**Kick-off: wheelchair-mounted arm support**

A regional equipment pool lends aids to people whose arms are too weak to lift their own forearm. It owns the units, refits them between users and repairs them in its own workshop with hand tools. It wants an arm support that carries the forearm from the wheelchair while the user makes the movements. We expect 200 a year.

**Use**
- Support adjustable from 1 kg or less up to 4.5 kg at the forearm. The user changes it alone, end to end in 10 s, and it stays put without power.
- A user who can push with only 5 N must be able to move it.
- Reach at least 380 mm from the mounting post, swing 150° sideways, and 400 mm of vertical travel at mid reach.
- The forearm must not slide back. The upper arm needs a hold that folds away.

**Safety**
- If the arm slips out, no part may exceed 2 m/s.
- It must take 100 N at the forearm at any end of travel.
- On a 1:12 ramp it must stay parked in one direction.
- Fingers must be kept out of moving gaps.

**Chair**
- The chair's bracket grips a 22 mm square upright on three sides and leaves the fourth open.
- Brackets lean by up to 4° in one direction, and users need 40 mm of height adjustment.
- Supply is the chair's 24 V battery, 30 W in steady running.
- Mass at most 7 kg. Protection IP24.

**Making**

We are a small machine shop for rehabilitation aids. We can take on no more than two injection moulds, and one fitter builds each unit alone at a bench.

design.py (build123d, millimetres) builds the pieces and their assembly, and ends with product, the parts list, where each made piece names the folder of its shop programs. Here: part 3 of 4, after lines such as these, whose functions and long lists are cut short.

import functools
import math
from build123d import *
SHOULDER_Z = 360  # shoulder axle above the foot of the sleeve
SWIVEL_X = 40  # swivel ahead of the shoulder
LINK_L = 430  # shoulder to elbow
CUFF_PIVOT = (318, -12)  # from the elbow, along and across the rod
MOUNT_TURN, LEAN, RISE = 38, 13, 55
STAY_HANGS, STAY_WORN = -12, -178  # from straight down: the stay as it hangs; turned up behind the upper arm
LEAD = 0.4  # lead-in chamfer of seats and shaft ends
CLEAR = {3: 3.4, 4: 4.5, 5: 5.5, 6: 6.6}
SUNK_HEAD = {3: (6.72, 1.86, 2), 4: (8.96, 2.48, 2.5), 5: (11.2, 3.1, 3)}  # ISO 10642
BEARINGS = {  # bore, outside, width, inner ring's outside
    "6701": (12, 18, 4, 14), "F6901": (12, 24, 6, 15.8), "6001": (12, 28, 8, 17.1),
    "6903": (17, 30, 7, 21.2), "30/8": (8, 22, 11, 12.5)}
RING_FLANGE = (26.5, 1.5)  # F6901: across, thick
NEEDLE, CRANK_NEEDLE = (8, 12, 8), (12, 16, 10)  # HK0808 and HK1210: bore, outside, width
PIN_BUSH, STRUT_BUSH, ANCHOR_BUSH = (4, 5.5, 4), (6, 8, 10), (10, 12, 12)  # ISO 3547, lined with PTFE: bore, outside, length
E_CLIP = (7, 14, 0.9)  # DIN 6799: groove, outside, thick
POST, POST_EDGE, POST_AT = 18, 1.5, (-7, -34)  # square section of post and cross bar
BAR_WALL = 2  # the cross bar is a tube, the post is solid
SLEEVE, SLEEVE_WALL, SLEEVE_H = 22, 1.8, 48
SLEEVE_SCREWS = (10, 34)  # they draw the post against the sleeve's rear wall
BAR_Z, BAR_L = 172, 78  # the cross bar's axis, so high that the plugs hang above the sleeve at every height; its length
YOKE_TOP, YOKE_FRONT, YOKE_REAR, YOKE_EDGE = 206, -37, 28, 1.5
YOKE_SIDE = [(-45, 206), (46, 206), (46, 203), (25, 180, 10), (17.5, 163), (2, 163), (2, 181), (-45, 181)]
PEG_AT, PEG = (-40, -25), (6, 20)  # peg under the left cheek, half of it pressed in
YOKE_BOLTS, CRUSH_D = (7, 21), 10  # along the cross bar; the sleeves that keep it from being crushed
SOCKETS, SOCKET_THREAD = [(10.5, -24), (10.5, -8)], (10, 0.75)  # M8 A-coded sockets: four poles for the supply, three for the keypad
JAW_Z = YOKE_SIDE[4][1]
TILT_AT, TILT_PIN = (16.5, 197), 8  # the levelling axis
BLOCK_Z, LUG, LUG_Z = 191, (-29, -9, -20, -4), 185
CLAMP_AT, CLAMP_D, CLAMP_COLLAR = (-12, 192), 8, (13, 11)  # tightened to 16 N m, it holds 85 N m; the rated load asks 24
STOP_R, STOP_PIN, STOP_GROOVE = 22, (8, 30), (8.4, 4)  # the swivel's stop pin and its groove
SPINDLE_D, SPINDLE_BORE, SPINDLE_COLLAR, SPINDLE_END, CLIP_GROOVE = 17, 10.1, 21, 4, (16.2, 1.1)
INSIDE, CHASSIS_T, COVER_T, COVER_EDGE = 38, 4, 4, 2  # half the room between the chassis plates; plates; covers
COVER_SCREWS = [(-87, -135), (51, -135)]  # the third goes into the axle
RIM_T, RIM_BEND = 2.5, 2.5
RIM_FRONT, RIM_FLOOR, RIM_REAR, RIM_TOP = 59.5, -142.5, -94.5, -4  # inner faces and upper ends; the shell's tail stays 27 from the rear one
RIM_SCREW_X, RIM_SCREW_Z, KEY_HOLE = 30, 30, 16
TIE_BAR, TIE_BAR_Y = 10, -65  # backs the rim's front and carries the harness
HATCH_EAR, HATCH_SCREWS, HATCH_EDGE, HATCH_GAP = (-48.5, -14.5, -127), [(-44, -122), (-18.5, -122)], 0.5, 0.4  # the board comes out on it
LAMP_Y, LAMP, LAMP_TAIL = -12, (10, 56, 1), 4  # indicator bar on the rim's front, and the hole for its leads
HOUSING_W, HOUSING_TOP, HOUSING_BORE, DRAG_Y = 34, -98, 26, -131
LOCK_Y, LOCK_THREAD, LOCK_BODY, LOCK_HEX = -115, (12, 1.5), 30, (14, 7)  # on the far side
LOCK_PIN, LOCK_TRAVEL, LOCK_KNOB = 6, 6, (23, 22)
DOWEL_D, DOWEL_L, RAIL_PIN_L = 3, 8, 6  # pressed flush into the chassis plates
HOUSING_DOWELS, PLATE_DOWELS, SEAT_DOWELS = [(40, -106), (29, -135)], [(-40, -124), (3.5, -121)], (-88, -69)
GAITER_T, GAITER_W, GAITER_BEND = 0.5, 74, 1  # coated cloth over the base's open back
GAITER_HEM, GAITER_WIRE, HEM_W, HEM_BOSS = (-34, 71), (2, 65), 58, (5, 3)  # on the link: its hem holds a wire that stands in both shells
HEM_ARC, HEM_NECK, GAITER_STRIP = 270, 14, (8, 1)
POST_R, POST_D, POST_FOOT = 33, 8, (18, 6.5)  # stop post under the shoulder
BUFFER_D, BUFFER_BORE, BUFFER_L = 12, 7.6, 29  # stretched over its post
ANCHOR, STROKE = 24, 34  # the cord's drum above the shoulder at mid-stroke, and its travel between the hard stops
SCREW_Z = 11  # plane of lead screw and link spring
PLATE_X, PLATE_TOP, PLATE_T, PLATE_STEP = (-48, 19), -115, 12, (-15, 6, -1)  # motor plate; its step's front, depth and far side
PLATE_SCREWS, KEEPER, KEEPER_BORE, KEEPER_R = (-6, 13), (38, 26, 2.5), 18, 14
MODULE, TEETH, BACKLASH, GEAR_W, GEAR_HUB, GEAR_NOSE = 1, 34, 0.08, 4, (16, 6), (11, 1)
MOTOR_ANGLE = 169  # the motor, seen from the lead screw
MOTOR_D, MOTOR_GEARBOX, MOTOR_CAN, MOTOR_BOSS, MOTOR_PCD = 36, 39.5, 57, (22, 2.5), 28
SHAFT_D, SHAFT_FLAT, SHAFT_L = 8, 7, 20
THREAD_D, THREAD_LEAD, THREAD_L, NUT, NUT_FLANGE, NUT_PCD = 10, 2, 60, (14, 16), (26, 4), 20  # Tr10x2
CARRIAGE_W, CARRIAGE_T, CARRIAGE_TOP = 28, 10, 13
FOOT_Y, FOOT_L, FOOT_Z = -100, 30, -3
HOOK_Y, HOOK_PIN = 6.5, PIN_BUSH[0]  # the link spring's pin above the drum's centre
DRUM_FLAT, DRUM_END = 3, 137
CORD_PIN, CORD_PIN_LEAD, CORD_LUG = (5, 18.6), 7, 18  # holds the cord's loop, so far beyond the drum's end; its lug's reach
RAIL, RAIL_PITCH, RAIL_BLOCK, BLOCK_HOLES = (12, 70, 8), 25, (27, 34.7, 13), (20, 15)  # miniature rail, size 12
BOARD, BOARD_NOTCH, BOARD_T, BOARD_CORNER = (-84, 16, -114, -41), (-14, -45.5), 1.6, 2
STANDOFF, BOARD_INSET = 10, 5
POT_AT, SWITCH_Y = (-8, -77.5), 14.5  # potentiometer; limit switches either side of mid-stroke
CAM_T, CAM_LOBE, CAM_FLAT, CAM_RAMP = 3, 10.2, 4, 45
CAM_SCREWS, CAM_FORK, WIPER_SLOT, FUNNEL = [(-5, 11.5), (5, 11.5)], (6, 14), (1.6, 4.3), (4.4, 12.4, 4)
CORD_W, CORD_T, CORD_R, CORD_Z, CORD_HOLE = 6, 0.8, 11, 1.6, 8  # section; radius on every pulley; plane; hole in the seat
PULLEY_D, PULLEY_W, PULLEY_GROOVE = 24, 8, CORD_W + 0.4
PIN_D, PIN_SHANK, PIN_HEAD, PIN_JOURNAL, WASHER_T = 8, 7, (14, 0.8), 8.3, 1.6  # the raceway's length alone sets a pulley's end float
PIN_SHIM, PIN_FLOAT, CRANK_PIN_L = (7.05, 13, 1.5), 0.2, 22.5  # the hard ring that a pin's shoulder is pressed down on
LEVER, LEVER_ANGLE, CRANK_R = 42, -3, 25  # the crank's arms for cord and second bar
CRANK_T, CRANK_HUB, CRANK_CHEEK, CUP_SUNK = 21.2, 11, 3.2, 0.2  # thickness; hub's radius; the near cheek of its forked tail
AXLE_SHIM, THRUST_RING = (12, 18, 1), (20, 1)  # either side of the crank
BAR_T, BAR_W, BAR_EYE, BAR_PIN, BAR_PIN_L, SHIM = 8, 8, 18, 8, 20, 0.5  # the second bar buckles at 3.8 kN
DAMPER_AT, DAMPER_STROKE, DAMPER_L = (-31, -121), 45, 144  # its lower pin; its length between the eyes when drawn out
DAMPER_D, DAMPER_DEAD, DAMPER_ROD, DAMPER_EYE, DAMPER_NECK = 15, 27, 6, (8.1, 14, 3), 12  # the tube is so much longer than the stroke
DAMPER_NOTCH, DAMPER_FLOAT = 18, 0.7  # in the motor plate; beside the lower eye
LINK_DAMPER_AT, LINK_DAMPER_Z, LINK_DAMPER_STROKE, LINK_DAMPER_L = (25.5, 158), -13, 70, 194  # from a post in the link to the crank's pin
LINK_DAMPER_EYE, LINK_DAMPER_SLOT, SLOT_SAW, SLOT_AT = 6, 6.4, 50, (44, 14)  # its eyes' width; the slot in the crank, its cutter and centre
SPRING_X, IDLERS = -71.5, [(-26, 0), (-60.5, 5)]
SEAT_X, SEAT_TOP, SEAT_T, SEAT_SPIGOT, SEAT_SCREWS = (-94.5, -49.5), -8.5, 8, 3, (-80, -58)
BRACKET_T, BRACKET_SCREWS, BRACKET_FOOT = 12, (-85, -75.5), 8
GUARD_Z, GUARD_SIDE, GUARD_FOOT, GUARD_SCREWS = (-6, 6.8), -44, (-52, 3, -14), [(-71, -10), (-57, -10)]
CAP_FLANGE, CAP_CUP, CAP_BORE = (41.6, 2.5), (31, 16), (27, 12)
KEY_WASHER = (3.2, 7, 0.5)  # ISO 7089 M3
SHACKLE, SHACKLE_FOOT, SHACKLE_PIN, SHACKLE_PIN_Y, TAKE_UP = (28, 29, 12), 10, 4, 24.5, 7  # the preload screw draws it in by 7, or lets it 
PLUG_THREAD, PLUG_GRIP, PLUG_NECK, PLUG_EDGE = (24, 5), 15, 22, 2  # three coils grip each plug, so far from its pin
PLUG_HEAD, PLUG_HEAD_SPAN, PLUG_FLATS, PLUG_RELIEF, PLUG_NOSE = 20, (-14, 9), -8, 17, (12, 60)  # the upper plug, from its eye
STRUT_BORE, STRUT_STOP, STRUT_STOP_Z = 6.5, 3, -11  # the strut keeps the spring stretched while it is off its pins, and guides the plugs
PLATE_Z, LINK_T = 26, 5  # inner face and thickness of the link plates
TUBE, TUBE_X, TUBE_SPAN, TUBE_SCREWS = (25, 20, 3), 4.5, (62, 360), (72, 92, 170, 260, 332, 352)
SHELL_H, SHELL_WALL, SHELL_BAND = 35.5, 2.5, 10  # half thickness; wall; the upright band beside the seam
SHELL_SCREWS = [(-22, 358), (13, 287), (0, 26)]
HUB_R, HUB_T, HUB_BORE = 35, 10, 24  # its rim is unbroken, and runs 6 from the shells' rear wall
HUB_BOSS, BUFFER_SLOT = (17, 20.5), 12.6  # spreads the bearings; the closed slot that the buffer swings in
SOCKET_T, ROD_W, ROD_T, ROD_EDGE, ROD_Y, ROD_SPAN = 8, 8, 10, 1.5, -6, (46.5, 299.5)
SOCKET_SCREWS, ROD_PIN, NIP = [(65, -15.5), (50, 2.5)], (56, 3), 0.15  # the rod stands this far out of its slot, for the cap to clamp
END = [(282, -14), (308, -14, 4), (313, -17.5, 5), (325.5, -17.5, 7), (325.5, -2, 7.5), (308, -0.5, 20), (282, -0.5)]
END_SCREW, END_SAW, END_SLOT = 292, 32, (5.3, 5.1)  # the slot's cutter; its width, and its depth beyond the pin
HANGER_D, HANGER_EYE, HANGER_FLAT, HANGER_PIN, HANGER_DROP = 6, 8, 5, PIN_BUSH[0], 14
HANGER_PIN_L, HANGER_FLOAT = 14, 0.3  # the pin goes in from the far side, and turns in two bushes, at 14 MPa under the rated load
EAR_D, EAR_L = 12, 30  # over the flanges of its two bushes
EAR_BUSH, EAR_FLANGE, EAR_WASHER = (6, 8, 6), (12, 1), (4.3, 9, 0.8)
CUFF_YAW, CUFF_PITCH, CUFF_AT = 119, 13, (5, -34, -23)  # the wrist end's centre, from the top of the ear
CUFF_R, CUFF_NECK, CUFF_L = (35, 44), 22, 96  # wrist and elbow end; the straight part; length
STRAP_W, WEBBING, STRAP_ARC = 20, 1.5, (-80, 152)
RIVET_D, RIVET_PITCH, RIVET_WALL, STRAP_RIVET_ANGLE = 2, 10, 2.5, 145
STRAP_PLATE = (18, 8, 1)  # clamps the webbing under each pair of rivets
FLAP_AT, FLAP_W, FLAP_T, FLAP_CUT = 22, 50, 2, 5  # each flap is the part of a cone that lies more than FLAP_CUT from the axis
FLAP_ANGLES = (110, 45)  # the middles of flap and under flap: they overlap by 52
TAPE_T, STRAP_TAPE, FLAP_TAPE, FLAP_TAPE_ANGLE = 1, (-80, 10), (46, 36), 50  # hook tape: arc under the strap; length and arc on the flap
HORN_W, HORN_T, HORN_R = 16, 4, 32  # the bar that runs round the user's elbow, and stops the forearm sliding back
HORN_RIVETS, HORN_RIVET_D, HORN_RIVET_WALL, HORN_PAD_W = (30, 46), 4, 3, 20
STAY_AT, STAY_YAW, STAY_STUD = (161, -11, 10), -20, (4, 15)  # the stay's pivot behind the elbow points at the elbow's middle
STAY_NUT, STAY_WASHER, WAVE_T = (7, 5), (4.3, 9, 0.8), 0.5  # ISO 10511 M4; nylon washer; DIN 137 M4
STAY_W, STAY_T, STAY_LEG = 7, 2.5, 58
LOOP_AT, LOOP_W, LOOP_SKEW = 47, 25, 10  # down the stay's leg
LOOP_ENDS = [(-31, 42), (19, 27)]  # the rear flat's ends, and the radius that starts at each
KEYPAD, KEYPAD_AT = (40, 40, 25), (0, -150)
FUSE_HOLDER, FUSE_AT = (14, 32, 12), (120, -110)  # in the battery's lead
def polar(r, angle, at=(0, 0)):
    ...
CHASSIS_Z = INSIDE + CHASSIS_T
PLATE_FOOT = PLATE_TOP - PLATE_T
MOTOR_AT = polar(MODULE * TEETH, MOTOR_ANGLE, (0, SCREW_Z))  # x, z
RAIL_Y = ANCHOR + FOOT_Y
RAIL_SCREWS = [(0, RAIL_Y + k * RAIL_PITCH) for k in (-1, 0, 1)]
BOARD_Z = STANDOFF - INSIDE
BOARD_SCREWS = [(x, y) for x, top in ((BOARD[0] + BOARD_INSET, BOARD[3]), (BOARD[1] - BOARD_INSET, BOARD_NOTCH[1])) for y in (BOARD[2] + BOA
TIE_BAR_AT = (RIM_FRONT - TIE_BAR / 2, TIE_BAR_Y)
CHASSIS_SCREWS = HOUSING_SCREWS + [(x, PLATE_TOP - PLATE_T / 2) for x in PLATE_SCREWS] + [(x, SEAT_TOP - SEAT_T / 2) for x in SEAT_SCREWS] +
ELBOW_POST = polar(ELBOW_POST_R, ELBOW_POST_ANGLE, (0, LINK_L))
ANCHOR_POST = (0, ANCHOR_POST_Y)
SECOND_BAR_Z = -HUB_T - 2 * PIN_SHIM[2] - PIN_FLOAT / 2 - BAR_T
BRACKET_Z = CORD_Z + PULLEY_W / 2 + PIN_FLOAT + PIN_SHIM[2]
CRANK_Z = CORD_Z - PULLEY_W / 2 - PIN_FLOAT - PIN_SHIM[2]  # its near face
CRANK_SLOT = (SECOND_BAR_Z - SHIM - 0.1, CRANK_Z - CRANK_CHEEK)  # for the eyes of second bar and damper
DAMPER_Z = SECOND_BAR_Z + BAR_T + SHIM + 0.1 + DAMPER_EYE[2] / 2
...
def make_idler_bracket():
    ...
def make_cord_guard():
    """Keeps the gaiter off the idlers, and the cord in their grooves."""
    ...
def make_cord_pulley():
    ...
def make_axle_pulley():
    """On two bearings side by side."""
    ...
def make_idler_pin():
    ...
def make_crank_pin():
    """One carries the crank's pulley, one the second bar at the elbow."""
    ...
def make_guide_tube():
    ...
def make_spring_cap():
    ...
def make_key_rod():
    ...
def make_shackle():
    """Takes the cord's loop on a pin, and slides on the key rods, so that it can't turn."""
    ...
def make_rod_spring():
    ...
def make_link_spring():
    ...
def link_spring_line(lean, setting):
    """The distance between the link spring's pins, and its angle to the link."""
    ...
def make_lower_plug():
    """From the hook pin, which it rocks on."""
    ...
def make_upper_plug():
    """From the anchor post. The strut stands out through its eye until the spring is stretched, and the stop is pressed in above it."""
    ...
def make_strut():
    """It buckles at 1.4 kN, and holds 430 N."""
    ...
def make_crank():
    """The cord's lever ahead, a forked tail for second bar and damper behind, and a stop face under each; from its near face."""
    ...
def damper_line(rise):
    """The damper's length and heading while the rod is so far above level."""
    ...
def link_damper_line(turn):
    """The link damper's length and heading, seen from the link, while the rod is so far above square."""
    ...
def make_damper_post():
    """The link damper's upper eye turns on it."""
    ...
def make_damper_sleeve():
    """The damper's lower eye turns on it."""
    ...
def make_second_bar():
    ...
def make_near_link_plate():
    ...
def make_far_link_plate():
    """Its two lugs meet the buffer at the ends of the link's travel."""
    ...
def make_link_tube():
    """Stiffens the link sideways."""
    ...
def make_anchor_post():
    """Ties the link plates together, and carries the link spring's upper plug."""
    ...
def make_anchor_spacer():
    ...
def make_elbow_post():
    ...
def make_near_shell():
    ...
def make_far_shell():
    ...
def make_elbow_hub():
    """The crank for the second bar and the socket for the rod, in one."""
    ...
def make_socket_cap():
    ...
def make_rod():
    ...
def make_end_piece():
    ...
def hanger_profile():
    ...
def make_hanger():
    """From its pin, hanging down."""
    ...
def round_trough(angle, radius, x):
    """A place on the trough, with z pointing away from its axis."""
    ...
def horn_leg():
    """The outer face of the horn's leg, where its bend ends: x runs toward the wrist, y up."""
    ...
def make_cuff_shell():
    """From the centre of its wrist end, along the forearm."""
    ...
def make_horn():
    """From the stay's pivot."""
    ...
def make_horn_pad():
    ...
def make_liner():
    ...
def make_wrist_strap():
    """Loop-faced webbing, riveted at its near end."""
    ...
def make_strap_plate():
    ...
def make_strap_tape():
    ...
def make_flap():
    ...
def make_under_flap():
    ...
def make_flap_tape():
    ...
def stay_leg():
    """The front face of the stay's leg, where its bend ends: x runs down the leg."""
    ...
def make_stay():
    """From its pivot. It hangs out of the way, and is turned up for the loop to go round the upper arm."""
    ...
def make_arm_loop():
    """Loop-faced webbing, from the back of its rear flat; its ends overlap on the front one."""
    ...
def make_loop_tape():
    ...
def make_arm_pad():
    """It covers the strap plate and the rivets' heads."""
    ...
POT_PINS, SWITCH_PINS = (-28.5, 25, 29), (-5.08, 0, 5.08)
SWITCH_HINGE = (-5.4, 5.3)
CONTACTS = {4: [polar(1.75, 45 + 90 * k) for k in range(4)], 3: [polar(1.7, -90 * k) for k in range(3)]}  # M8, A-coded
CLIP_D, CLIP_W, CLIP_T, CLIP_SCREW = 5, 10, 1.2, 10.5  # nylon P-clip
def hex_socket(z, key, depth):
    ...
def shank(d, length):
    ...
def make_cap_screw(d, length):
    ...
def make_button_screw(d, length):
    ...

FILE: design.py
def make_sunk_screw(d, length):
    head, high, key = SUNK_HEAD[d]
    with BuildPart() as screw:
        revolve(turned([*shank(d, length), (d / 2, -high), (head / 2, 0), (0, 0)]), Axis.Z)
        hex_socket(0, key, 0.6 * high)
    return screw.part


def make_set_screw(d, length):
    with BuildPart() as screw:
        revolve(turned([*shank(d, length), (d / 2, 0), (0, 0)]), Axis.Z)
        hex_socket(0, d / 2, d / 2)
    return screw.part


def make_nut(d, flats, high):
    with BuildPart() as nut:
        with BuildSketch():
            RegularPolygon(flats / 2, 6, major_radius=False)
        extrude(amount=high)
        Hole(d / 2)
    return nut.part


def make_washer(bore, outside, thick):
    with BuildPart() as washer:
        Cylinder(outside / 2, thick, align=HIGH)
        Hole(bore / 2)
    return washer.part


def make_clinch_stud(d, length):
    """From its flush head."""
    with BuildPart() as stud:
        Cylinder(d / 2, length, align=HIGH)
        chamfer(stud.edges().group_by(Axis.Z)[-1], 0.12 * d)
    return stud.part


def make_lock_nut():
    flats, high = STAY_NUT
    with BuildPart() as nut:
        add(make_nut(4, flats, 3.2))
        Cylinder(flats / 2 - 0.3, high, align=HIGH)  # holds the nylon ring
        Hole(2)
    return nut.part


def make_wrapped_bush(size):
    """With the bore that it has once it is pressed in."""
    bore, outside, length = size
    with BuildPart() as bush:
        Cylinder(outside / 2, length)
        chamfer(bush.edges().filter_by(GeomType.CIRCLE), 0.2)
        Hole(bore / 2 + 0.02)
    return bush.part


def make_e_clip():
    """Open toward -x."""
    groove, outside, thick = E_CLIP
    with BuildPart() as clip:
        with BuildSketch():
            Circle(outside / 2)
            Circle(groove / 2, mode=CUT)
            Polygon((0, 2.9), (-3, 2.9), (-8, 3.6), (-8, -3.6), (-3, -2.9), (0, -2.9), align=None, mode=CUT)
            with Locations(polar(3.2, 62), polar(3.2, -62)):
                Circle(2, mode=CUT)
        extrude(amount=thick)
    return clip.part


def make_lock_body():
    """From the underside of its hexagon."""
    with BuildPart() as body:
        add(make_nut(LOCK_PIN, *LOCK_HEX))
        Cylinder(LOCK_THREAD[0] / 2, LOCK_BODY, align=LOW)
        chamfer(body.edges().group_by(Axis.Z)[0], 0.9)
        Hole(LOCK_PIN / 2 + 0.03)
    return body.part


def make_lock_plunger():
    """Drawn back into its rest position."""
    (d, high), r, low = LOCK_KNOB, LOCK_PIN / 2, LOCK_HEX[1] + LOCK_TRAVEL + 0.3
    knob = [(0.3 * d, low), (0.3 * d, low + 0.4 * high, 6), (d / 2, low + 0.65 * high, 2), (d / 2, low + high, 4), (0, low + high)]
    with BuildPart() as plunger:
        revolve(turned([(0, -LOCK_BODY), (r - LEAD, -LOCK_BODY), (r, LEAD - LOCK_BODY), (r, low), *knob]), Axis.Z)
    return plunger.part


def make_dowel(d, length):
    with BuildPart() as pin:
        Cylinder(d / 2, length, align=HIGH)
        chamfer(pin.edges().filter_by(GeomType.CIRCLE), d / 10)
    return pin.part


def make_rivet(d, grip):
    with BuildPart() as rivet:
        with BuildSketch(Plane.XZ):
            with BuildLine():
                r, high = 0.875 * d, 0.6 * d
                Polyline((r, 0), (d / 2, 0), (d / 2, -grip), (r, -grip))
                TangentArc((0, -grip - high), (r, -grip), tangent=(1, 0))
                Line((0, -grip - high), (0, high))
                TangentArc((0, high), (r, 0), tangent=(1, 0))
            make_face()
        revolve(axis=Axis.Z)
    return rivet.part


def make_inner_ring(size):
    bore, _, width, ring = BEARINGS[size]
    return make_washer(bore, ring, width)


def make_outer_ring(size):
    """With its balls and both shields, which lie a little below the faces."""
    _, outside, width, ring = BEARINGS[size]
    r, lip, inner = outside / 2, outside / 2 - 0.2 * (outside - ring), ring / 2 + 0.05
    with BuildPart() as part:
        revolve(turned([(inner, 0.2), (lip, 0.2), (lip, 0), (r - 0.2, 0), (r, 0.2), (r, width - 0.2), (r - 0.2, width), (lip, width), (lip, width - 0.2), (inner, width - 0.2)]), Axis.Z)
    return part.part


def make_flanged_ring(size):
    with BuildPart() as ring:
        add(make_outer_ring(size))
        add(make_washer(BEARINGS[size][1] - 1, *RING_FLANGE))
    return ring.part


def make_needle_cup(size):
    bore, outside, width = size
    with BuildPart() as cup:
        Cylinder(outside / 2, width)
        fillet(cup.edges().filter_by(GeomType.CIRCLE), 0.4)
        Cylinder(outside / 2 - 0.5, width - 1, mode=CUT)
        Hole(bore / 2 + 0.3)
    return cup.part


def make_needles(size):
    bore, outside, width = size
    with BuildPart() as needles:
        Cylinder(outside / 2 - 0.9, width - 1.2)  # the cage
        Hole(bore / 2 + 0.45)
        with PolarLocations(bore / 2 + 0.75, round(1.85 * bore)):
            Cylinder(0.74, width - 2.2)
    return needles.part


def make_circlip():
    """DIN 471, 17 x 1."""
    inner = CLIP_GROOVE[0] / 2
    with BuildPart() as ring:
        with BuildSketch():
            with Locations((0, 0.45)):
                Circle(inner + 1.85)
            with Locations((0, -inner)):
                Rectangle(10, 7)
            Circle(inner, mode=CUT)
            Rectangle(3.3, 2 * inner, align=(Align.CENTER, Align.MAX), mode=CUT)
            with Locations((-3.35, -9.6), (3.35, -9.6)):
                Circle(0.85, mode=CUT)
        extrude(amount=1)
    return ring.part


def make_drag_screw():
    """M5 x 12 with a nylon tip, from the tip."""
    with BuildPart() as screw:
        revolve(turned([(0, 0), (1.2, 0), (1.2, 1.2), (2, 1.2), (2.5, 1.7), (2.5, 12), (0, 12)]), Axis.Z)
        hex_socket(12, 2.5, 3)
    return screw.part


def make_tube_plug():
    inside = POST - 2 * BAR_WALL
    with BuildPart() as plug:
        extrude(window(-POST / 2, POST / 2, -POST / 2, POST / 2, POST_EDGE, 0), 3)
        fillet(plug.faces().sort_by(Axis.Z)[-1].edges(), 1)
        Box(inside - 2.4, inside - 2.4, 8, align=LOW)
        with Locations(*[(0, 0, -2.4 * k) for k in range(1, 4)]):
            Box(inside + 0.06, inside + 0.06, 0.9)
        Box(inside - 4.8, inside - 4.8, 8, align=LOW, mode=CUT)
    return plug.part


def make_hole_plug():
    """From the underside of its head."""
    r = KEY_HOLE / 2 - 0.05
    with BuildPart() as plug:
        revolve(turned([(0, 0), (r - 1.1, 0), (r - 1.1, -9), (r - 0.5, -9), (r + 0.4, -3.8), (r, -RIM_T), (r, 0), (10, 0), (10, 1.5, 1), (0, 1.5)]), Axis.Z)
        with Locations((0, 0, -0.8)):
            with PolarLocations(r, 6):
                Box(6, 1.8, 9, align=LOW, mode=CUT)  # between its fingers
    return plug.part


def make_cable_clip():
    """The cables run along y; the screw is at +x."""
    with BuildPart() as clip:
        span((0, CLIP_SCREW + CLIP_W / 2), (-CLIP_W / 2, CLIP_W / 2), (0, 2 * CLIP_T))
        with Locations(Location((0, 0, CLIP_T + CLIP_D / 2), (90, 0, 0))):
            Cylinder(CLIP_D / 2 + CLIP_T, CLIP_W)
            Cylinder(CLIP_D / 2, CLIP_W, mode=CUT)
        with Locations((CLIP_SCREW, 0)):
            Hole(2.2)
    return clip.part


def make_standoff():
    return make_nut(3, 5.5, STANDOFF)


def damper_eye(way, bore, thick):
    with BuildPart() as eye:
        Cylinder(DAMPER_EYE[1] / 2, thick)
        span((0, way * DAMPER_NECK), (-DAMPER_ROD / 2, DAMPER_ROD / 2), (-thick / 2, thick / 2))
        Hole(bore / 2)
    return eye.part


def make_damper_tube(stroke, thick):
    """Along x from its eye."""
    length = stroke + DAMPER_DEAD
    with BuildPart() as tube:
        with Locations(Location((DAMPER_NECK, 0, 0), (0, 90, 0))):
            Cylinder(DAMPER_D / 2, length, align=HIGH)
            fillet(tube.edges().filter_by(GeomType.CIRCLE), 1.5)
            with Locations((0, 0, length)):
                hole(DAMPER_ROD + 0.2, length - 6)
        add(damper_eye(1, DAMPER_EYE[0], thick))
    return tube.part


def make_damper_rod(closed, bore, thick):
    """Along -x from its eye; closed is the damper's least length."""
    with BuildPart() as rod:
        with Locations(Location((-DAMPER_NECK, 0, 0), (0, -90, 0))):
            Cylinder(DAMPER_ROD / 2 - 0.01, closed - 2 * DAMPER_NECK - 8, align=HIGH)
        add(damper_eye(-1, bore, thick))
    return rod.part


def make_ear_bush():
    """From its flange's outer face."""
    (bore, outside, length), (flange, thick) = EAR_BUSH, EAR_FLANGE
    with BuildPart() as bush:
        Cylinder(outside / 2, length, align=LOW)
        Cylinder(flange / 2, thick, align=LOW)
        Hole(bore / 2 + 0.03)
    return bush.part


def make_gearbox():
    with BuildPart() as box:
        Cylinder(MOTOR_D / 2, MOTOR_GEARBOX, align=LOW)
        chamfer(box.edges().filter_by(GeomType.CIRCLE), 0.4)
        Cylinder(MOTOR_BOSS[0] / 2, MOTOR_BOSS[1], align=HIGH)
        with PolarLocations(MOTOR_PCD / 2, 4, 45):
            hole(3, 7)
        Cylinder(SHAFT_D / 2 + 0.1, 14, mode=CUT)
    return box.part


def make_motor():
    end = -MOTOR_GEARBOX - MOTOR_CAN
    with BuildPart() as motor:
        with Locations((0, 0, end)):
            Cylinder(MOTOR_D / 2 - 0.1, MOTOR_CAN, align=HIGH)
            fillet(motor.edges().group_by(Axis.Z)[0], 1)
            Cylinder(5.7, 2, align=LOW)  # rear bearing
            with Locations((0, 11.8), (0, -11.8)):
                Box(3.2, 0.5, 6, align=LOW)  # terminals
    return motor.part

def make_motor_shaft():
    with BuildPart() as shaft:
        with Locations((0, 0, SHAFT_L)):
            Cylinder(SHAFT_D / 2, SHAFT_L + 6.9, align=LOW)
        chamfer(shaft.edges().group_by(Axis.Z)[-1], LEAD)
        span((SHAFT_FLAT - SHAFT_D / 2, SHAFT_D), (-SHAFT_D, SHAFT_D), (SHAFT_L - 15, SHAFT_L), CUT)
    return shaft.part


def make_lead_screw():
    """Tr10x2 with its end machined, from the collar's underside."""
    r, journal = THREAD_D / 2, BEARINGS["30/8"][2] + GEAR_NOSE[1] + GEAR_HUB[1] + GEAR_W
    with BuildPart() as screw:
        revolve(turned([*shank(6, journal + 4), (3, 0.5 - journal), (SHAFT_D / 2 - LEAD, 0.5 - journal), (SHAFT_D / 2, 0.9 - journal), (SHAFT_D / 2, 0),
                        (6, 0), (6, 3), (r, 3), (r, THREAD_L - 1), (r - 1, THREAD_L), (0, THREAD_L)]), Axis.Z)
        span((SHAFT_FLAT - SHAFT_D / 2, SHAFT_D), (-SHAFT_D, SHAFT_D), (-journal, 10 - journal), CUT)
    return screw.part


def make_lead_nut():
    """From the face of its flange that bears on the carriage."""
    with BuildPart() as nut:
        Cylinder(NUT[0] / 2, NUT[1], align=HIGH)
        chamfer(nut.edges().group_by(Axis.Z)[-1], LEAD)
        Cylinder(NUT_FLANGE[0] / 2, NUT_FLANGE[1], align=LOW)
        Hole(THREAD_D / 2 + 0.1)
        with Locations((0, NUT_PCD / 2), (0, -NUT_PCD / 2)):
            hole(CLEAR[3], NUT_FLANGE[1])
    return nut.part


def rail_section(play):
    w, h = RAIL[0] / 2 + play, RAIL[2] + play
    half = [(w, -play), (w, 3.6), (w - 1, 4.6), (w - 1, 5.4), (w, 6.4), (w, h)]
    return outline(half + [(-x, z) for x, z in half[::-1]], Plane.XZ)


def make_rail():
    with BuildPart() as rail:
        extrude(rail_section(0), RAIL[1] / 2, both=True)
        with Locations(*[(0, k * RAIL_PITCH, RAIL[2]) for k in (-1, 0, 1)]):
            CounterBoreHole(1.75, 3, 4.5)
    return rail.part


def make_rail_block():
    wide, long, high = RAIL_BLOCK
    with BuildPart() as block:
        with Locations((0, 0, 3)):
            Box(wide, 21.7, high - 3, align=HIGH)
            Box(wide - 0.8, long, high - 3.5, align=HIGH)  # end caps
        extrude(rail_section(0.05), long, both=True, mode=CUT)
        with Locations((0, 0, high)):
            with GridLocations(*BLOCK_HOLES, 2, 2):
                hole(3, 3.5)
    return block.part


def make_switch():
    """13 x 6 microswitch, from between its mounting holes; the lever lies at +y."""
    with BuildPart() as case:
        span((-6.4, 6.4), (-1.5, 5), (-2.9, 2.9))
        with Locations((-3.25, 0), (3.25, 0)):
            Hole(1)
        span((-2.75, -0.25), (2.2, 5), (-0.85, 0.85), CUT)  # the plunger's guide
        for side in (1, -1):
            span((-6.4, -4.3), (5, 6.4), (side * 1.7, side * 2.9))  # the lever's lugs
        with Locations(SWITCH_HINGE):
            Cylinder(0.65, 4.8, mode=CUT)
        with Locations(*[(x, -3.25) for x in SWITCH_PINS]):
            Box(0.5, 3.5, 1.2)
    return case.part


def make_switch_lever():
    with BuildPart() as lever:
        with Locations(Location(SWITCH_HINGE, 12.5)):
            Cylinder(0.6, 4.7)
            span((0, 10.8), (-0.15, 0.15), (-1.6, 1.6))
            with Locations((10.8, 2, 1.45), (10.8, 2, -1.45)):
                Box(2, 4.3, 0.3)
            with Locations((10.8, 3.4)):
                Cylinder(2.4, 2.6)  # the roller
        with Locations((-1.5, 5.05)):
            Cylinder(0.8, 2.1, rotation=(90, 0, 0))  # the plunger
    return lever.part


def make_potentiometer():
    """45 mm slide, from the board's top."""
    with BuildPart() as body:
        span((-4.5, 4.5), (-30.5, 30.5), (0, 7))
        span((-3.5, 3.5), (-27, 27), (1.6, 6), CUT)
        span((-0.9, 0.9), (-25, 25), (6, 7), CUT)
        with Locations(*[(0, y) for y in POT_PINS]):
            Box(0.4, 0.8, 3.5, align=LOW)
    return body.part


def make_wiper():
    with BuildPart() as lever:
        span((-3.4, 3.4), (-4, 4), (1.7, 5.9))
        span((-0.6, 0.6), (-2, 2), (5.9, 22))
        chamfer(lever.edges().group_by(Axis.Z)[-1], 0.3)
    return lever.part


def make_socket(poles):
    """From its flange's seat; the plug comes from +z."""
    with BuildPart() as socket:
        revolve(turned([(0, -12), (5, -12), (5, 0), (6.5, 0), (6.5, 2.6), (6.1, 3), (4, 3), (4, -4), (2.7, -4), (2.7, 2.5), (0, 2.5)]), Axis.Z)
        span((-0.45, 0.45), (2.3, 3), (-4, 3), CUT)  # keyway
        with Locations((0, 0, -12)):
            Cylinder(3.5, 3, align=LOW)  # the potting round its leads
        with Locations(*[(x, y, 2.5) for x, y in CONTACTS[poles]]):
            hole(1.04, 7)
    return socket.part


def make_plug_body(poles):
    with BuildPart() as body:
        revolve(turned([(0, 7), (2.8, 7), (2.8, 0.4), (3.25, 0.4), (3.25, 14.1), (5.5, 14.1), (5.5, 33), (3.5, 46), (0, 46)]), Axis.Z)
        span((-0.35, 0.35), (2.4, 3), (0.4, 7))  # key
        with Locations(*[(x, y, 7) for x, y in CONTACTS[poles]]):
            Cylinder(0.5, 5.5, align=LOW)
    return body.part


def make_plug_ring():
    with BuildPart() as ring:
        revolve(turned([(3.3, 0), (3.6, 0), (4, 0.4), (4, 6.5), (5, 6.5), (5, 14), (3.3, 14)]), Axis.Z)
    return ring.part


def make_indicator():
    """A self-adhesive membrane with five blue lamps."""
    high, wide, thick = LAMP
    with BuildPart() as bar:
        extrude(window(-wide / 2, wide / 2, -high / 2, high / 2, 2, 0), thick)
        with GridLocations(wide / 5.5, 1, 5, 1):
            Box(6, 4, thick + 0.5, align=HIGH)
    return bar.part


def make_fuse_holder():
    with BuildPart() as holder:
        Box(*FUSE_HOLDER, align=HIGH)
        fillet(holder.edges(), 2)
    return holder.part


def make_keypad():
    wide, long, high = KEYPAD
    with BuildPart() as pad:
        extrude(window(-wide / 2, wide / 2, -long / 2, long / 2, 6, 0), high - 3)
        fillet(pad.faces().sort_by(Axis.Z)[-1].edges(), 3)
        with Locations((-9, 0), (9, 0)):
            Cylinder(6.5, high, align=HIGH)
    return pad.part


if __name__ == "__main__":
    UP, DOWN, FLIP = Rot(-90, 0, 0), Rot(90, 0, 0), Rot(0, 180, 0)  # a piece's z along +y, -y and -z of its frame
    MOUNT = Location((SWIVEL_X, 0, 0), (0, 0, MOUNT_TURN))
    BASE = Pos(0, 0, SHOULDER_Z) * DOWN
    LINK, CRANK, CARRIAGE = BASE * Rot(0, 0, LEAN), BASE * Rot(0, 0, RISE), BASE * Pos(0, ANCHOR)
    ROD = LINK * Pos(0, LINK_L) * Rot(0, 0, RISE - LEAN)
    BAR = CRANK * Pos(-CRANK_R, 0, SECOND_BAR_Z) * Rot(0, 0, LEAN - RISE)
    HANGER = Pos((ROD * Pos(CUFF_PIVOT)).position)
    CUFF = HANGER * Pos(0, 0, -HANGER_DROP) * Rot(0, 0, CUFF_YAW)
    HORN, PIVOT = CUFF * HORN_EYE, CUFF * STAY_PIVOT
    STAY = PIVOT * Rot(0, 0, STAY_HANGS)
    LEG = STAY * stay_leg()
    LOOP = LEG * Location(Plane((LOOP_AT, 0, 0), (0, -1, 0), (-1, 0, 0))) * Rot(0, -LOOP_SKEW, 0)
    sides = (1, -1)
    bar_front, gear_y, face_y = POST_AT[1] - POST / 2, PLATE_FOOT - GEAR_NOSE[1] - GEAR_HUB[1] - GEAR_W, PLATE_TOP - PLATE_STEP[1]
    gear_turns = (180 - MOTOR_ANGLE, 360 - MOTOR_ANGLE + 180 / TEETH)
    gears = [BASE * Pos(x, gear_y, z) * UP * Rot(0, 0, turn) for (x, z), turn in zip(((0, SCREW_Z), MOTOR_AT), gear_turns)]
    motor = BASE * Pos(MOTOR_AT[0], face_y, MOTOR_AT[1]) * DOWN
    thrust = BASE * Pos(0, PLATE_FOOT, SCREW_Z) * UP
    rail = BASE * Pos(0, RAIL_Y, INSIDE) * FLIP
    board_top = BOARD_Z + BOARD_T
    switches = [BASE * Location(Plane((0, RAIL_Y + side * SWITCH_Y, board_top + 1.5), (0, side, 0), (side, 0, 0))) for side in sides]
    sockets = [MOUNT * on((x, y, JAW_Z), (0, 0, -1)) for x, y in SOCKETS]
    plugs = [socket * Pos(0, 0, -3.5) for socket in sockets]
    yoke_bolts = [MOUNT * on((POST_AT[0] - POST / 2, y, BAR_Z), (-1, 0, 0)) for y in YOKE_BOLTS]
    clamp = MOUNT * on((YOKE_SIDE[0][0], *CLAMP_AT), (-1, 0, 0))
    sleeve = MOUNT * Pos(POST_AT) * Pos(0, POST / 2 + SLEEVE_WALL - SLEEVE / 2)
    keeper = BASE * Pos(0, PLATE_FOOT, SCREW_Z) * DOWN
    clip = BASE * Location(Plane((RIM_FRONT - TIE_BAR, TIE_BAR_Y, 0), (0, 0, 1), (-1, 0, 0)))
    swivel_bearings = [BASE * Pos(SWIVEL_X, y) * UP for y in (RIM_FLOOR, HOUSING_TOP - BEARINGS["6903"][2])]
    link_bearings = [LINK * on((0, 0, side * LINK_BEARING_Z), (0, 0, -side)) for side in sides]
    hub_bearings = [ROD * Pos(0, 0, z) for z in (HUB_BOSS[1] - BEARINGS["6001"][2], -HUB_T)]
    axle_bearings = [BASE * Pos(0, 0, CORD_Z - z) for z in (0, BEARINGS["6701"][2])]
    crank_cups = [CRANK * Pos(0, 0, CRANK_Z - z) for z in (CUP_SUNK + CRANK_NEEDLE[2] / 2, CRANK_T - CUP_SUNK - CRANK_NEEDLE[2] / 2)]
    pin_seats = [BASE * Pos(x, y, BRACKET_Z) * FLIP for x, y in IDLERS] + [BASE * Pos(*CORD_PULLEY, CRANK_Z)]
    hub_shims = [ROD * Pos(-CRANK_R, 0, -HUB_T - k * PIN_SHIM[2]) * FLIP for k in (0, 1)]
    pins = [place * Pos(0, 0, PIN_SHIM[2]) for place in pin_seats + hub_shims[1:]]
    pulleys = [BASE * Pos(x, y, CORD_Z) for x, y in IDLERS + [CORD_PULLEY]]
    cups = pulleys + [BAR * Pos(0, y, BAR_T / 2) for y in (0, LINK_L)]
    tail = CRANK * Pos(-CRANK_R, 0)
    spring_top = BASE * Pos(SPRING_X, SPRING_TOP, CORD_Z)
    key_rods = [BASE * Pos(x, SPRING_TOP, CORD_Z) * DOWN for x in KEY_RODS]
    cap = spring_top * Pos(0, -ROD_SPRING_L - CAP_FLANGE[1])
    shackle = cap * Pos(0, CAP_CUP[1] + TAKE_UP)
    spring_length, spring_angle = link_spring_line(LEAN, 0)
    upper_plug = LINK * Pos(*ANCHOR_POST, SCREW_Z) * Rot(0, 0, spring_angle) * UP
    lower_plug = upper_plug * Pos(0, 0, -spring_length)
    link_spring = lower_plug * Pos(0, 0, PLUG_NECK)
    link_damper = LINK * Pos(*LINK_DAMPER_AT, LINK_DAMPER_Z) * Rot(0, 0, link_damper_line(RISE - LEAN)[1])
    link_damper_eye = link_damper * Pos(link_damper_line(RISE - LEAN)[0])
    lock = BASE * Pos(SWIVEL_X, LOCK_Y, -CHASSIS_Z) * FLIP
    damper = BASE * Pos(*DAMPER_AT, DAMPER_Z) * Rot(0, 0, damper_line(RISE)[1])
    damper_sleeve = BASE * Pos(*DAMPER_AT, DAMPER_SEAT) * FLIP
    strip = BASE * Location(Plane((RIM_REAR - RIM_T - GAITER_T, SEAT_TOP - SEAT_T / 2, 0), (0, 0, 1), (-1, 0, 0)))
    hanger_foot = HANGER * Pos(0, 0, hanger_profile()[0][1]) * FLIP
    flaps = [CUFF * TROUGH * Rot(90 - angle, 0, 0) for angle in FLAP_ANGLES]
    flap_tape = CUFF * TROUGH * round_trough(FLAP_TAPE_ANGLE, FLAP_TAPE_R, FLAP_AT + FLAP_W / 2) * Rot(0, -CUFF_SLOPE, 0) * Pos(0, 0, -FLAP_TAPE_R)
    strap_plates = [LEG * Pos(LOOP_AT, 0, -WEBBING) * FLIP, CUFF * TROUGH * round_trough(STRAP_RIVET_ANGLE, CUFF_R[0] + WEBBING, STRAP_W / 2)]
    loop_tape = LOOP * Pos(LOOP_ENDS[0][0], -LOOP_ENDS[0][1]) * Rot(0, 0, LOOP_TAPER) * Pos(LOOP_FLAT / 2, -LOOP_ENDS[0][1]) * DOWN
    lamp = BASE * Location(Plane((RIM_FRONT + RIM_T, LAMP_Y, 0), (0, 0, 1), (1, 0, 0)))
    m3x8, m4x10, sunk4x12 = make_button_screw(3, 8), make_button_screw(4, 10), make_sunk_screw(4, 12)

    def copies(places, piece):
        return [place * piece for place in places]

    assembly = Compound(children=[
        sleeve * make_chair_sleeve(),  # Chair sleeve-1
        MOUNT * Pos(POST_AT) * make_post(),  # Post-1
        *copies([sleeve * on((0, SLEEVE / 2, z), (0, 1, 0)) for z in SLEEVE_SCREWS], make_button_screw(6, 10)),  # Sleeve screw
        MOUNT * Pos(POST_AT[0], bar_front, BAR_Z) * UP * make_cross_bar(),  # Cross bar-1
        *copies([MOUNT * Pos(POST_AT[0], bar_front, BAR_Z) * DOWN, MOUNT * Pos(POST_AT[0], bar_front + BAR_L, BAR_Z) * UP], make_tube_plug()),  # Tube plug
        MOUNT * make_yoke(),  # Yoke-1
        MOUNT * Pos(*PEG_AT, YOKE_SIDE[-1][1] - PEG[1] / 2) * make_dowel(*PEG),  # Peg-1
        *copies(yoke_bolts, make_crush_sleeve()),  # Crush sleeve
        *copies(yoke_bolts, make_washer(6.4, 12, WASHER_T)),  # Yoke washer
        *copies([b * Pos(0, 0, WASHER_T) for b in yoke_bolts], make_cap_screw(6, 30)),  # Yoke bolt
        sockets[0] * make_socket(4),  # Supply socket-1
        plugs[0] * make_plug_body(4),  # Supply plug-1
        plugs[0] * make_plug_ring(),  # Supply plug ring-1
        sockets[1] * make_socket(3),  # Keypad socket-1
        plugs[1] * make_plug_body(3),  # Keypad plug-1
        plugs[1] * make_plug_ring(),  # Keypad plug ring-1
        Pos(FUSE_AT) * make_fuse_holder(),  # Fuse holder-1
        Pos(KEYPAD_AT) * make_keypad(),  # Keypad-1
        MOUNT * on((YOKE_SIDE[0][0], *TILT_AT), (1, 0, 0)) * make_dowel(TILT_PIN, 80),  # Tilt pin-1
        MOUNT * make_tilt_block(),  # Tilt block-1
        clamp * make_washer(8.4, 16, WASHER_T),  # Clamp washer-1
        clamp * Pos(0, 0, WASHER_T) * make_clamp_collar(),  # Clamp collar-1
        clamp * Pos(0, 0, WASHER_T + CLAMP_COLLAR[1]) * make_cap_screw(CLAMP_D, 40),  # Clamp screw-1
        MOUNT * Pos(0, 0, YOKE_TOP) * make_spindle(),  # Spindle-1
        MOUNT * Pos(0, 0, BLOCK_Z - 1) * make_cable_bush(),  # Cable bush-1
        *copies(swivel_bearings, make_inner_ring("6903")),  # Swivel bearing inner
        *copies(swivel_bearings, make_outer_ring("6903")),  # Swivel bearing outer
        BASE * Pos(SWIVEL_X, HOUSING_TOP) * UP * make_circlip(),  # Circlip-1
        BASE * make_swivel_housing(),  # Swivel housing-1
        BASE * Pos(SWIVEL_X, RIM_FLOOR - STOP_PIN[1] / 2, STOP_R) * UP * make_dowel(*STOP_PIN),  # Swivel stop pin-1
        BASE * Pos(SWIVEL_X, DRAG_Y, -SPINDLE_D / 2) * FLIP * make_drag_screw(),  # Drag screw-1
        lock * make_lock_body(),  # Lock body-1
        lock * make_lock_plunger(),  # Lock plunger-1
        BASE * make_rim(),  # Rim-1
        *copies([BASE * Pos(RIM_SCREW_X, RIM_FLOOR - RIM_T, side * RIM_SCREW_Z) * DOWN for side in sides], m3x8),  # Rim screw
        BASE * make_gaiter(),  # Gaiter-1
        LINK * Pos(GAITER_HEM) * make_gaiter_wire(),  # Gaiter wire-1
        strip * make_gaiter_strip(),  # Gaiter strip-1
        *copies([strip * Pos(side * RIM_SCREW_Z, 0, GAITER_STRIP[1]) for side in sides], make_button_screw(3, 10)),  # Strip screw
        BASE * Pos(SPRING_X, RIM_FLOOR - RIM_T, CORD_Z) * DOWN * make_hole_plug(),  # Hole plug-1
        BASE * Pos(TIE_BAR_AT) * make_tie_bar(),  # Tie bar-1
        clip * make_cable_clip(),  # Cable clip-1
        clip * Pos(CLIP_SCREW, 0, 2 * CLIP_T) * m4x10,  # Clip screw-1
        lamp * make_indicator(),  # Indicator-1
        BASE * Pos(0, 0, INSIDE) * make_near_chassis(),  # Near chassis-1
        BASE * Pos(0, 0, -INSIDE) * make_far_chassis(),  # Far chassis-1
        *copies([BASE * on((x, y, side * CHASSIS_Z), (0, 0, side)) for side in sides for x, y in CHASSIS_SCREWS], sunk4x12),  # Chassis screw
        *copies([BASE * Pos(x, y, CHASSIS_Z) * FLIP for x, y in NEAR_DOWELS] + [BASE * Pos(*HOUSING_DOWELS[1], -CHASSIS_Z)], make_dowel(DOWEL_D, DOWEL_L)),  # Dowel
        *copies([BASE * Pos(x, y, CHASSIS_Z) * FLIP for x, y in RAIL_PINS], make_dowel(DOWEL_D, RAIL_PIN_L)),  # Rail pin
        BASE * Pos(0, 0, -INSIDE) * make_hatch(),  # Hatch-1
        *copies([BASE * Pos(x, y, -CHASSIS_Z) * FLIP for x, y in BOARD_SCREWS + HATCH_SCREWS], make_sunk_screw(3, 8)),  # Hatch screw
        BASE * Pos(0, 0, CHASSIS_Z) * make_near_cover(),  # Near cover-1
        BASE * Pos(0, 0, -CHASSIS_Z) * make_far_cover(),  # Far cover-1
        *copies([BASE * on((x, y, side * (CHASSIS_Z + COVER_T)), (0, 0, side)) for side in sides for x, y in [(0, 0)] + COVER_SCREWS], m3x8),  # Cover screw
        BASE * make_shoulder_axle(),  # Shoulder axle-1
        *copies([BASE * Pos(0, 0, LINK_BEARING_Z), LINK * Pos(0, LINK_L, HUB_BOSS[1]), BASE * Pos(0, 0, -INSIDE)], make_axle_spacer()),  # Axle spacer
        BASE * Pos(0, 0, CRANK_Z + PIN_FLOAT) * make_pulley_spacer(),  # Pulley spacer-1
        BASE * Pos(0, 0, CORD_Z + PULLEY_W / 2) * make_guide_sleeve(),  # Guide sleeve-1
        BASE * Pos(0, 0, BEARINGS["F6901"][2] - LINK_BEARING_Z) * make_washer(*AXLE_SHIM),  # Axle shim-1
        BASE * Pos(0, -POST_R, -INSIDE) * make_stop_post(),  # Stop post-1
        BASE * Pos(0, -POST_R, -CHASSIS_Z) * FLIP * make_sunk_screw(5, 10),  # Stop post screw-1
        *copies([BASE * Pos(0, -POST_R, POST_FOOT[1] - INSIDE), LINK * Pos(*ELBOW_POST, -BUFFER_L / 2)], make_buffer()),  # Buffer
        BASE * make_motor_plate(),  # Motor plate-1
        motor * make_gearbox(),  # Gearbox-1
        motor * make_motor(),  # Motor-1
        motor * Rot(0, 0, -gear_turns[1]) * make_motor_shaft(),  # Motor shaft-1
        *copies([BASE * Pos(x, PLATE_FOOT, z) * DOWN for x, z in motor_screws()], make_sunk_screw(3, 12)),  # Motor screw
        *copies(gears, make_gear()),  # Gear
        *copies([g * on((GEAR_HUB[0] / 2, 0, GEAR_W + GEAR_HUB[1] / 2), (1, 0, 0)) for g in gears], make_set_screw(4, 5)),  # Gear set screw
        thrust * make_inner_ring("30/8"),  # Thrust bearing inner-1
        thrust * make_outer_ring("30/8"),  # Thrust bearing outer-1
        keeper * make_keeper(),  # Keeper-1
        *copies([keeper * Pos(0, side * KEEPER_R, KEEPER[2]) for side in sides], m4x10),  # Keeper screw
        thrust * Pos(0, 0, BEARINGS["30/8"][2]) * Rot(0, 0, gear_turns[0]) * make_lead_screw(),  # Lead screw-1
        BASE * Pos(0, gear_y, SCREW_Z) * DOWN * make_nut(6, 10, 3),  # Gear nut-1
        CARRIAGE * Pos(0, FOOT_Y - FOOT_L / 2, SCREW_Z) * UP * make_lead_nut(),  # Lead nut-1
        *copies([CARRIAGE * Pos(0, FOOT_Y - FOOT_L / 2 - NUT_FLANGE[1], SCREW_Z + side * NUT_PCD / 2) * DOWN for side in sides], make_button_screw(3, 10)),  # Nut screw
        CARRIAGE * make_carriage(),  # Carriage-1
        CARRIAGE * Pos(0, HOOK_Y, SCREW_Z + CARRIAGE_T / 2) * FLIP * make_dowel(HOOK_PIN, CARRIAGE_T),  # Hook pin-1
        CARRIAGE * Pos(*CORD_PIN_AT, SCREW_Z + CARRIAGE_T / 2) * FLIP * make_cord_pin(),  # Cord pin-1
        rail * make_rail(),  # Rail-1
        rail * make_rail_block(),  # Rail block-1
        *copies([BASE * Pos(x, y, INSIDE - 3.5) * FLIP for x, y in RAIL_SCREWS], make_washer(3.1, 5.6, 1)),  # Rail washer
        *copies([BASE * Pos(x, y, INSIDE - 4.5) * FLIP for x, y in RAIL_SCREWS], make_cap_screw(3, 8)),  # Rail screw
        *copies([CARRIAGE * Pos(x, y, FOOT_Z + 6) * FLIP for x, y in block_screws()], make_cap_screw(3, 25)),  # Block screw
        CARRIAGE * Pos(0, FOOT_Y, FOOT_Z) * make_switch_cam(),  # Switch cam-1
        *copies([CARRIAGE * Pos(x, FOOT_Y + y, FOOT_Z - CAM_T) * FLIP for x, y in CAM_SCREWS], m3x8),  # Cam screw
        BASE * Pos(0, 0, BOARD_Z) * make_board(),  # Board-1
        *copies([BASE * Pos(x, y, -INSIDE) for x, y in BOARD_SCREWS], make_standoff()),  # Standoff
        *copies([BASE * Pos(x, y, board_top) for x, y in BOARD_SCREWS], make_button_screw(3, 6)),  # Board screw
        BASE * Pos(*POT_AT, board_top) * make_potentiometer(),  # Potentiometer-1
        BASE * Pos(POT_AT[0], RAIL_Y, board_top) * make_wiper(),  # Wiper-1
        *copies(switches, make_switch()),  # Limit switch
        *copies(switches, make_switch_lever()),  # Switch lever
        BASE * make_spring_seat(),  # Spring seat-1
        BASE * Pos(0, 0, BRACKET_Z) * make_idler_bracket(),  # Idler bracket-1
        *copies([BASE * Pos(x, SEAT_TOP + BRACKET_FOOT, BRACKET_Z + BRACKET_T / 2) * UP for x in BRACKET_SCREWS], make_sunk_screw(4, 16)),  # Bracket screw
        BASE * make_cord_guard(),  # Cord guard-1
        *copies([BASE * Pos(x, SEAT_TOP + GUARD_FOOT[1], z) * UP for x, z in GUARD_SCREWS], m3x8),  # Guard screw
        *copies(pins[:2], make_idler_pin()),  # Idler pin
        *copies(pins[2:], make_crank_pin()),  # Crank pin
        *copies(pin_seats, make_washer(*PIN_SHIM)),  # Pulley washer
        *copies(hub_shims, make_washer(*PIN_SHIM)),  # Hub shim
        *copies(pulleys, make_cord_pulley()),  # Cord pulley
        *copies(cups, make_needle_cup(NEEDLE)),  # Needle cup
        *copies(cups, make_needles(NEEDLE)),  # Needles
        BASE * Pos(0, 0, CORD_Z) * make_axle_pulley(),  # Axle pulley-1
        *copies(axle_bearings, make_inner_ring("6701")),  # Pulley bearing inner
        *copies(axle_bearings, make_outer_ring("6701")),  # Pulley bearing outer
        spring_top * Pos(0, SEAT_SPIGOT) * UP * make_guide_tube(),  # Guide tube-1
        spring_top * DOWN * make_rod_spring(),  # Rod spring-1
        cap * UP * make_spring_cap(),  # Spring cap-1
        *copies(key_rods, make_key_rod()),  # Key rod
        *copies([BASE * Pos(x, SEAT_TOP, CORD_Z) * UP for x in KEY_RODS], make_sunk_screw(3, 16)),  # Key rod screw
        *copies([rod * Pos(0, 0, KEY_ROD_L) for rod in key_rods], make_washer(*KEY_WASHER)),  # Retaining washer
        *copies([rod * Pos(0, 0, KEY_ROD_L + KEY_WASHER[2]) for rod in key_rods], m3x8),  # Retaining screw
        shackle * make_shackle(),  # Shackle-1
        shackle * Pos(0, SHACKLE_PIN_Y, -SHACKLE[2] / 2) * make_dowel(SHACKLE_PIN, SHACKLE[2]),  # Shackle pin-1
        cap * Pos(0, CAP_BORE[1]) * DOWN * make_cap_screw(5, 25),  # Preload screw-1
        link_spring * make_link_spring(),  # Link spring-1
        lower_plug * make_lower_plug(),  # Lower plug-1
        lower_plug * DOWN * make_wrapped_bush(PIN_BUSH),  # Hook bush-1
        link_spring * make_strut(),  # Strut-1
        upper_plug * make_upper_plug(),  # Upper plug-1
        upper_plug * DOWN * make_wrapped_bush(ANCHOR_BUSH),  # Anchor bush-1

        upper_plug * Pos(0, 0, STRUT_BUSH[2] / 2 - PLUG_NOSE[1]) * make_wrapped_bush(STRUT_BUSH),  # Strut bush-1
        upper_plug * on((-PLUG_HEAD / 2, 0, STRUT_STOP_Z), (1, 0, 0)) * make_dowel(STRUT_STOP, PLUG_HEAD),  # Strut stop-1
        CRANK * Pos(0, 0, CRANK_Z) * make_crank(),  # Crank-1
        *copies(crank_cups, make_needle_cup(CRANK_NEEDLE)),  # Crank cup
        *copies(crank_cups, make_needles(CRANK_NEEDLE)),  # Crank needles
        *copies(hub_bearings, make_inner_ring("6001")),  # Pivot bearing inner
        *copies(hub_bearings, make_outer_ring("6001")),  # Pivot bearing outer
        BAR * make_second_bar(),  # Second bar-1
        tail * Pos(0, 0, CRANK_Z - (CRANK_T + BAR_PIN_L) / 2) * make_dowel(BAR_PIN, BAR_PIN_L),  # Bar pin-1
        *copies([BAR * Pos(0, 0, z) for z in (BAR_T, -SHIM)], make_washer(8, 14, SHIM)),  # Bar shim
        tail * Pos(0, 0, CRANK_SLOT[1] - WASHER_T) * make_washer(8.4, 16, WASHER_T),  # Damper washer-1
        damper * make_damper_tube(DAMPER_STROKE, DAMPER_EYE[2]),  # Damper tube-1
        damper * Pos(damper_line(RISE)[0]) * make_damper_rod(DAMPER_L - DAMPER_STROKE, DAMPER_EYE[0], DAMPER_EYE[2]),  # Damper rod-1
        damper_sleeve * make_damper_sleeve(),  # Damper sleeve-1
        damper_sleeve * Pos(0, 0, DAMPER_EYE[2] + 2 * DAMPER_FLOAT) * make_button_screw(5, 10),  # Damper screw-1
        link_damper * make_damper_tube(LINK_DAMPER_STROKE, LINK_DAMPER_EYE),  # Link damper tube-1
        link_damper_eye * make_damper_rod(LINK_DAMPER_L - LINK_DAMPER_STROKE, PIN_SHANK + 0.1, LINK_DAMPER_EYE),  # Link damper rod-1
        LINK * Pos(*LINK_DAMPER_AT, -PLATE_Z) * make_damper_post(),  # Damper post-1
        LINK * Pos(*LINK_DAMPER_AT, LINK_DAMPER_Z + LINK_DAMPER_SLOT / 2 + 0.05) * make_e_clip(),  # Damper clip-1
        LINK * Pos(0, 0, PLATE_Z) * make_near_link_plate(),  # Near link plate-1
        LINK * Pos(0, 0, -PLATE_Z) * make_far_link_plate(),  # Far link plate-1
        *copies(link_bearings, make_inner_ring("F6901")),  # Link bearing inner
        *copies(link_bearings, make_flanged_ring("F6901")),  # Link bearing outer
        LINK * Pos(TUBE_X, 0, TUBE[1] / 2 - PLATE_Z) * make_link_tube(),  # Link tube-1
        *copies([LINK * Pos(TUBE_X, y, -PLATE_Z - LINK_T) * FLIP for y in TUBE_SCREWS], make_sunk_screw(4, LINK_T + TUBE[1])),  # Tube screw
        LINK * Pos(ANCHOR_POST) * make_anchor_post(),  # Anchor post-1
        LINK * Pos(*ANCHOR_POST, -PLATE_Z) * make_anchor_spacer(),  # Anchor spacer-1
        *copies([LINK * on((*post, side * (PLATE_Z + LINK_T)), (0, 0, side)) for post, side in ((ANCHOR_POST, 1), (ANCHOR_POST, -1), (LINK_DAMPER_AT, -1))], make_sunk_screw(5, 12)),  # Post screw
        LINK * Pos(ELBOW_POST) * make_elbow_post(),  # Elbow post-1
        *copies([LINK * on((*ELBOW_POST, side * (PLATE_Z + LINK_T)), (0, 0, side)) for side in sides], sunk4x12),  # Link screw
        LINK * Pos(0, LINK_L) * make_elbow_axle(),  # Elbow axle-1
        LINK * Pos(0, LINK_L, -PLATE_Z) * make_elbow_spacer(),  # Elbow spacer-1
        LINK * Pos(0, LINK_L, BEARINGS["6001"][2] - HUB_T) * make_hub_spacer(),  # Hub spacer-1
        LINK * make_near_shell(),  # Near shell-1
        LINK * make_far_shell(),  # Far shell-1
        *copies([LINK * on((x, y, side * SHELL_H), (0, 0, side)) for side in sides for x, y in SHELL_SCREWS], m3x8),  # Shell screw
        ROD * make_elbow_hub(),  # Elbow hub-1
        ROD * Pos(0, 0, -ROD_T / 2) * make_socket_cap(),  # Socket cap-1
        *copies([ROD * Pos(x, y, -SOCKET_T) * FLIP for x, y in SOCKET_SCREWS], m4x10),  # Socket screw
        ROD * Pos(ROD_PIN[0], ROD_Y, -SOCKET_T) * make_dowel(ROD_PIN[1], 12),  # Rod pin-1
        ROD * Pos(*CUFF_PIVOT, -HANGER_PIN_L / 2) * make_dowel(HANGER_PIN, HANGER_PIN_L),  # Hanger pin-1
        *copies([ROD * Pos(*CUFF_PIVOT, side * (END_SLOT[0] + PIN_BUSH[2]) / 2) for side in sides], make_wrapped_bush(PIN_BUSH)),  # Hanger bush
        ROD * Pos(0, ROD_Y) * make_rod(),  # Rod-1
        ROD * make_end_piece(),  # End piece-1
        ROD * Pos(END_SCREW, END[0][1]) * DOWN * make_sunk_screw(3, 10),  # End screw-1
        HANGER * make_hanger(),  # Hanger-1
        hanger_foot * make_washer(*EAR_WASHER),  # Hanger washer-1
        hanger_foot * Pos(0, 0, EAR_WASHER[2]) * make_button_screw(4, 8),  # Hanger screw-1
        CUFF * TROUGH * make_cuff_shell(),  # Cuff shell-1
        *copies([CUFF, CUFF * Pos(0, 0, -EAR_L) * FLIP], make_ear_bush()),  # Ear bush
        CUFF * TROUGH * make_liner(),  # Liner-1
        CUFF * TROUGH * make_wrist_strap(),  # Wrist strap-1
        CUFF * TROUGH * make_strap_tape(),  # Strap tape-1
        flaps[0] * make_flap(),  # Flap-1
        flaps[1] * make_under_flap(),  # Under flap-1
        flap_tape * make_flap_tape(),  # Flap tape-1
        HORN * make_horn(),  # Horn-1
        *copies([HORN * horn_leg() * Pos(x) * FLIP for x in HORN_RIVETS], make_rivet(HORN_RIVET_D, HORN_T + HORN_RIVET_WALL)),  # Horn rivet
        HORN * make_horn_pad(),  # Horn pad-1
        STAY * make_stay(),  # Stay-1
        PIVOT * FLIP * make_washer(*STAY_WASHER),  # Stay washer-1
        PIVOT * Pos(0, 0, STAY_T) * make_washer(*STAY_WASHER[:2], WAVE_T),  # Wave washer-1
        HORN * Pos(0, 0, HORN_T) * FLIP * make_clinch_stud(*STAY_STUD),  # Stay stud-1
        PIVOT * Pos(0, 0, STAY_T + WAVE_T) * make_lock_nut(),  # Stay nut-1
        *copies(strap_plates, make_strap_plate()),  # Strap plate
        *copies([plate * Pos(x, 0, STRAP_PLATE[2]) for plate in strap_plates for x in RIVETS], make_rivet(RIVET_D, RIVET_WALL + WEBBING + STRAP_PLATE[2])),  # Rivet
        LOOP * make_arm_loop(),  # Arm loop-1
        loop_tape * make_loop_tape(),  # Loop tape-1
        LOOP * make_arm_pad(),  # Arm pad-1
    ])

    def at(frame, x=0, y=0, z=0):
        return [round(v, 3) for v in (frame * Pos(x, y, z)).position]

    def way(frame, x, y, z):
        return [round(v, 5) for v in ((frame * Pos(x, y, z)).position - frame.position).normalized()]

    def each(name, *numbers):
        return [f"{name}-{n}" for n in numbers]

    def one(*names):
        return [f"{name}-1" for name in names]

    def made(names, material, finish, **more):
        return {name: {"folder": name.lower().replace(" ", "_"), "material": material, "finish": finish, **more} for name in names}

    def bought(names, what, **more):
        return {name: {"bought": what, **more} for name in names}

    def thread(male, d, pitch, start, end):
        return {"male": male, "d": d, "pitch": pitch, "from": list(start), "to": list(end)}

    def connector(name, poles):
        kind, metal = f"A-coded, {poles} pins, 30 V, 3 A", dict(material="brass, nickel plated", finish="nickel")
        return {**bought([f"{name} socket"], f"screw-in M8 panel socket with potted leads, IP67, {kind}", grams=6.3, **metal,
                         threads=[thread(True, *SOCKET_THREAD, (0, 0, -12), (0, 0, 0)), thread(False, 8, 1, (0, 0, 3), (0, 0, -4))]),
                **bought([f"{name} plug"], f"overmoulded straight M8 plug, {kind}", material="pa66", finish="black plastic", grams=3.3),
                **bought([f"{name} plug ring"], f"overmoulded straight M8 plug, {kind}", grams=2.7, **metal, threads=[thread(True, 8, 1, (0, 0, 0), (0, 0, 6.5))])}

    def put(names, side, travel=40, **more):
        return {"put": names, "from": side, "travel": travel, **more}

    def group(name, first, *steps):
        return {"group": name, "steps": [{"put": first}, *steps]}

    def bearing(name, n):
        return [f"{name} bearing inner-{n}", f"{name} bearing outer-{n}"]

    def needles(n):
        return [f"Needle cup-{n}", f"Needles-{n}"]

    def hinge(name, parent, child, frame, axis=(0, 0, 1), **more):
        return {"name": name, "type": "hinge", "on": parent, "moves": child, "at": at(frame), "axis": way(frame, *axis), **more}

    def cord():
        """From the carriage's drum round the four pulleys to the shackle; 1 is a wrap to the left."""
        wheels = [("carriage", (0, ANCHOR), -1), ("crank", CORD_PULLEY, -1), ("base", (0, 0), -1), ("base", IDLERS[0], 1), ("base", IDLERS[1], 1)]
        runs = [math.degrees(math.atan2(b[1] - a[1], b[0] - a[0]) - math.asin((t - s) * CORD_R / math.dist(a, b))) for (_, a, s), (_, b, t) in zip(wheels, wheels[1:])]
        points = [("carriage", polar(CORD_PIN_LEAD - CORD_PIN[0] / 2, DRUM_END + 90, polar(CORD_R, DRUM_END, (0, ANCHOR))), DRUM_END - 90)]
        for (body, centre, turn), come, go in zip(wheels, [DRUM_END - 90] + runs, runs + [-90]):
            wrap = (go - come) * turn % 360
            steps = math.ceil(wrap / 45)
            points += [(body, polar(CORD_R, heading - 90 * turn, centre), heading) for heading in (come + turn * wrap * k / steps for k in range(steps + 1))]
        through = [[body, at(BASE, *p, CORD_Z), way(BASE, *polar(1, heading), 0)] for body, p, heading in points]
        return through + [["base", at(spring_top), BELOW], ["cap", at(shackle, 0, SHACKLE_PIN_Y + SHACKLE_PIN / 2), BELOW]]
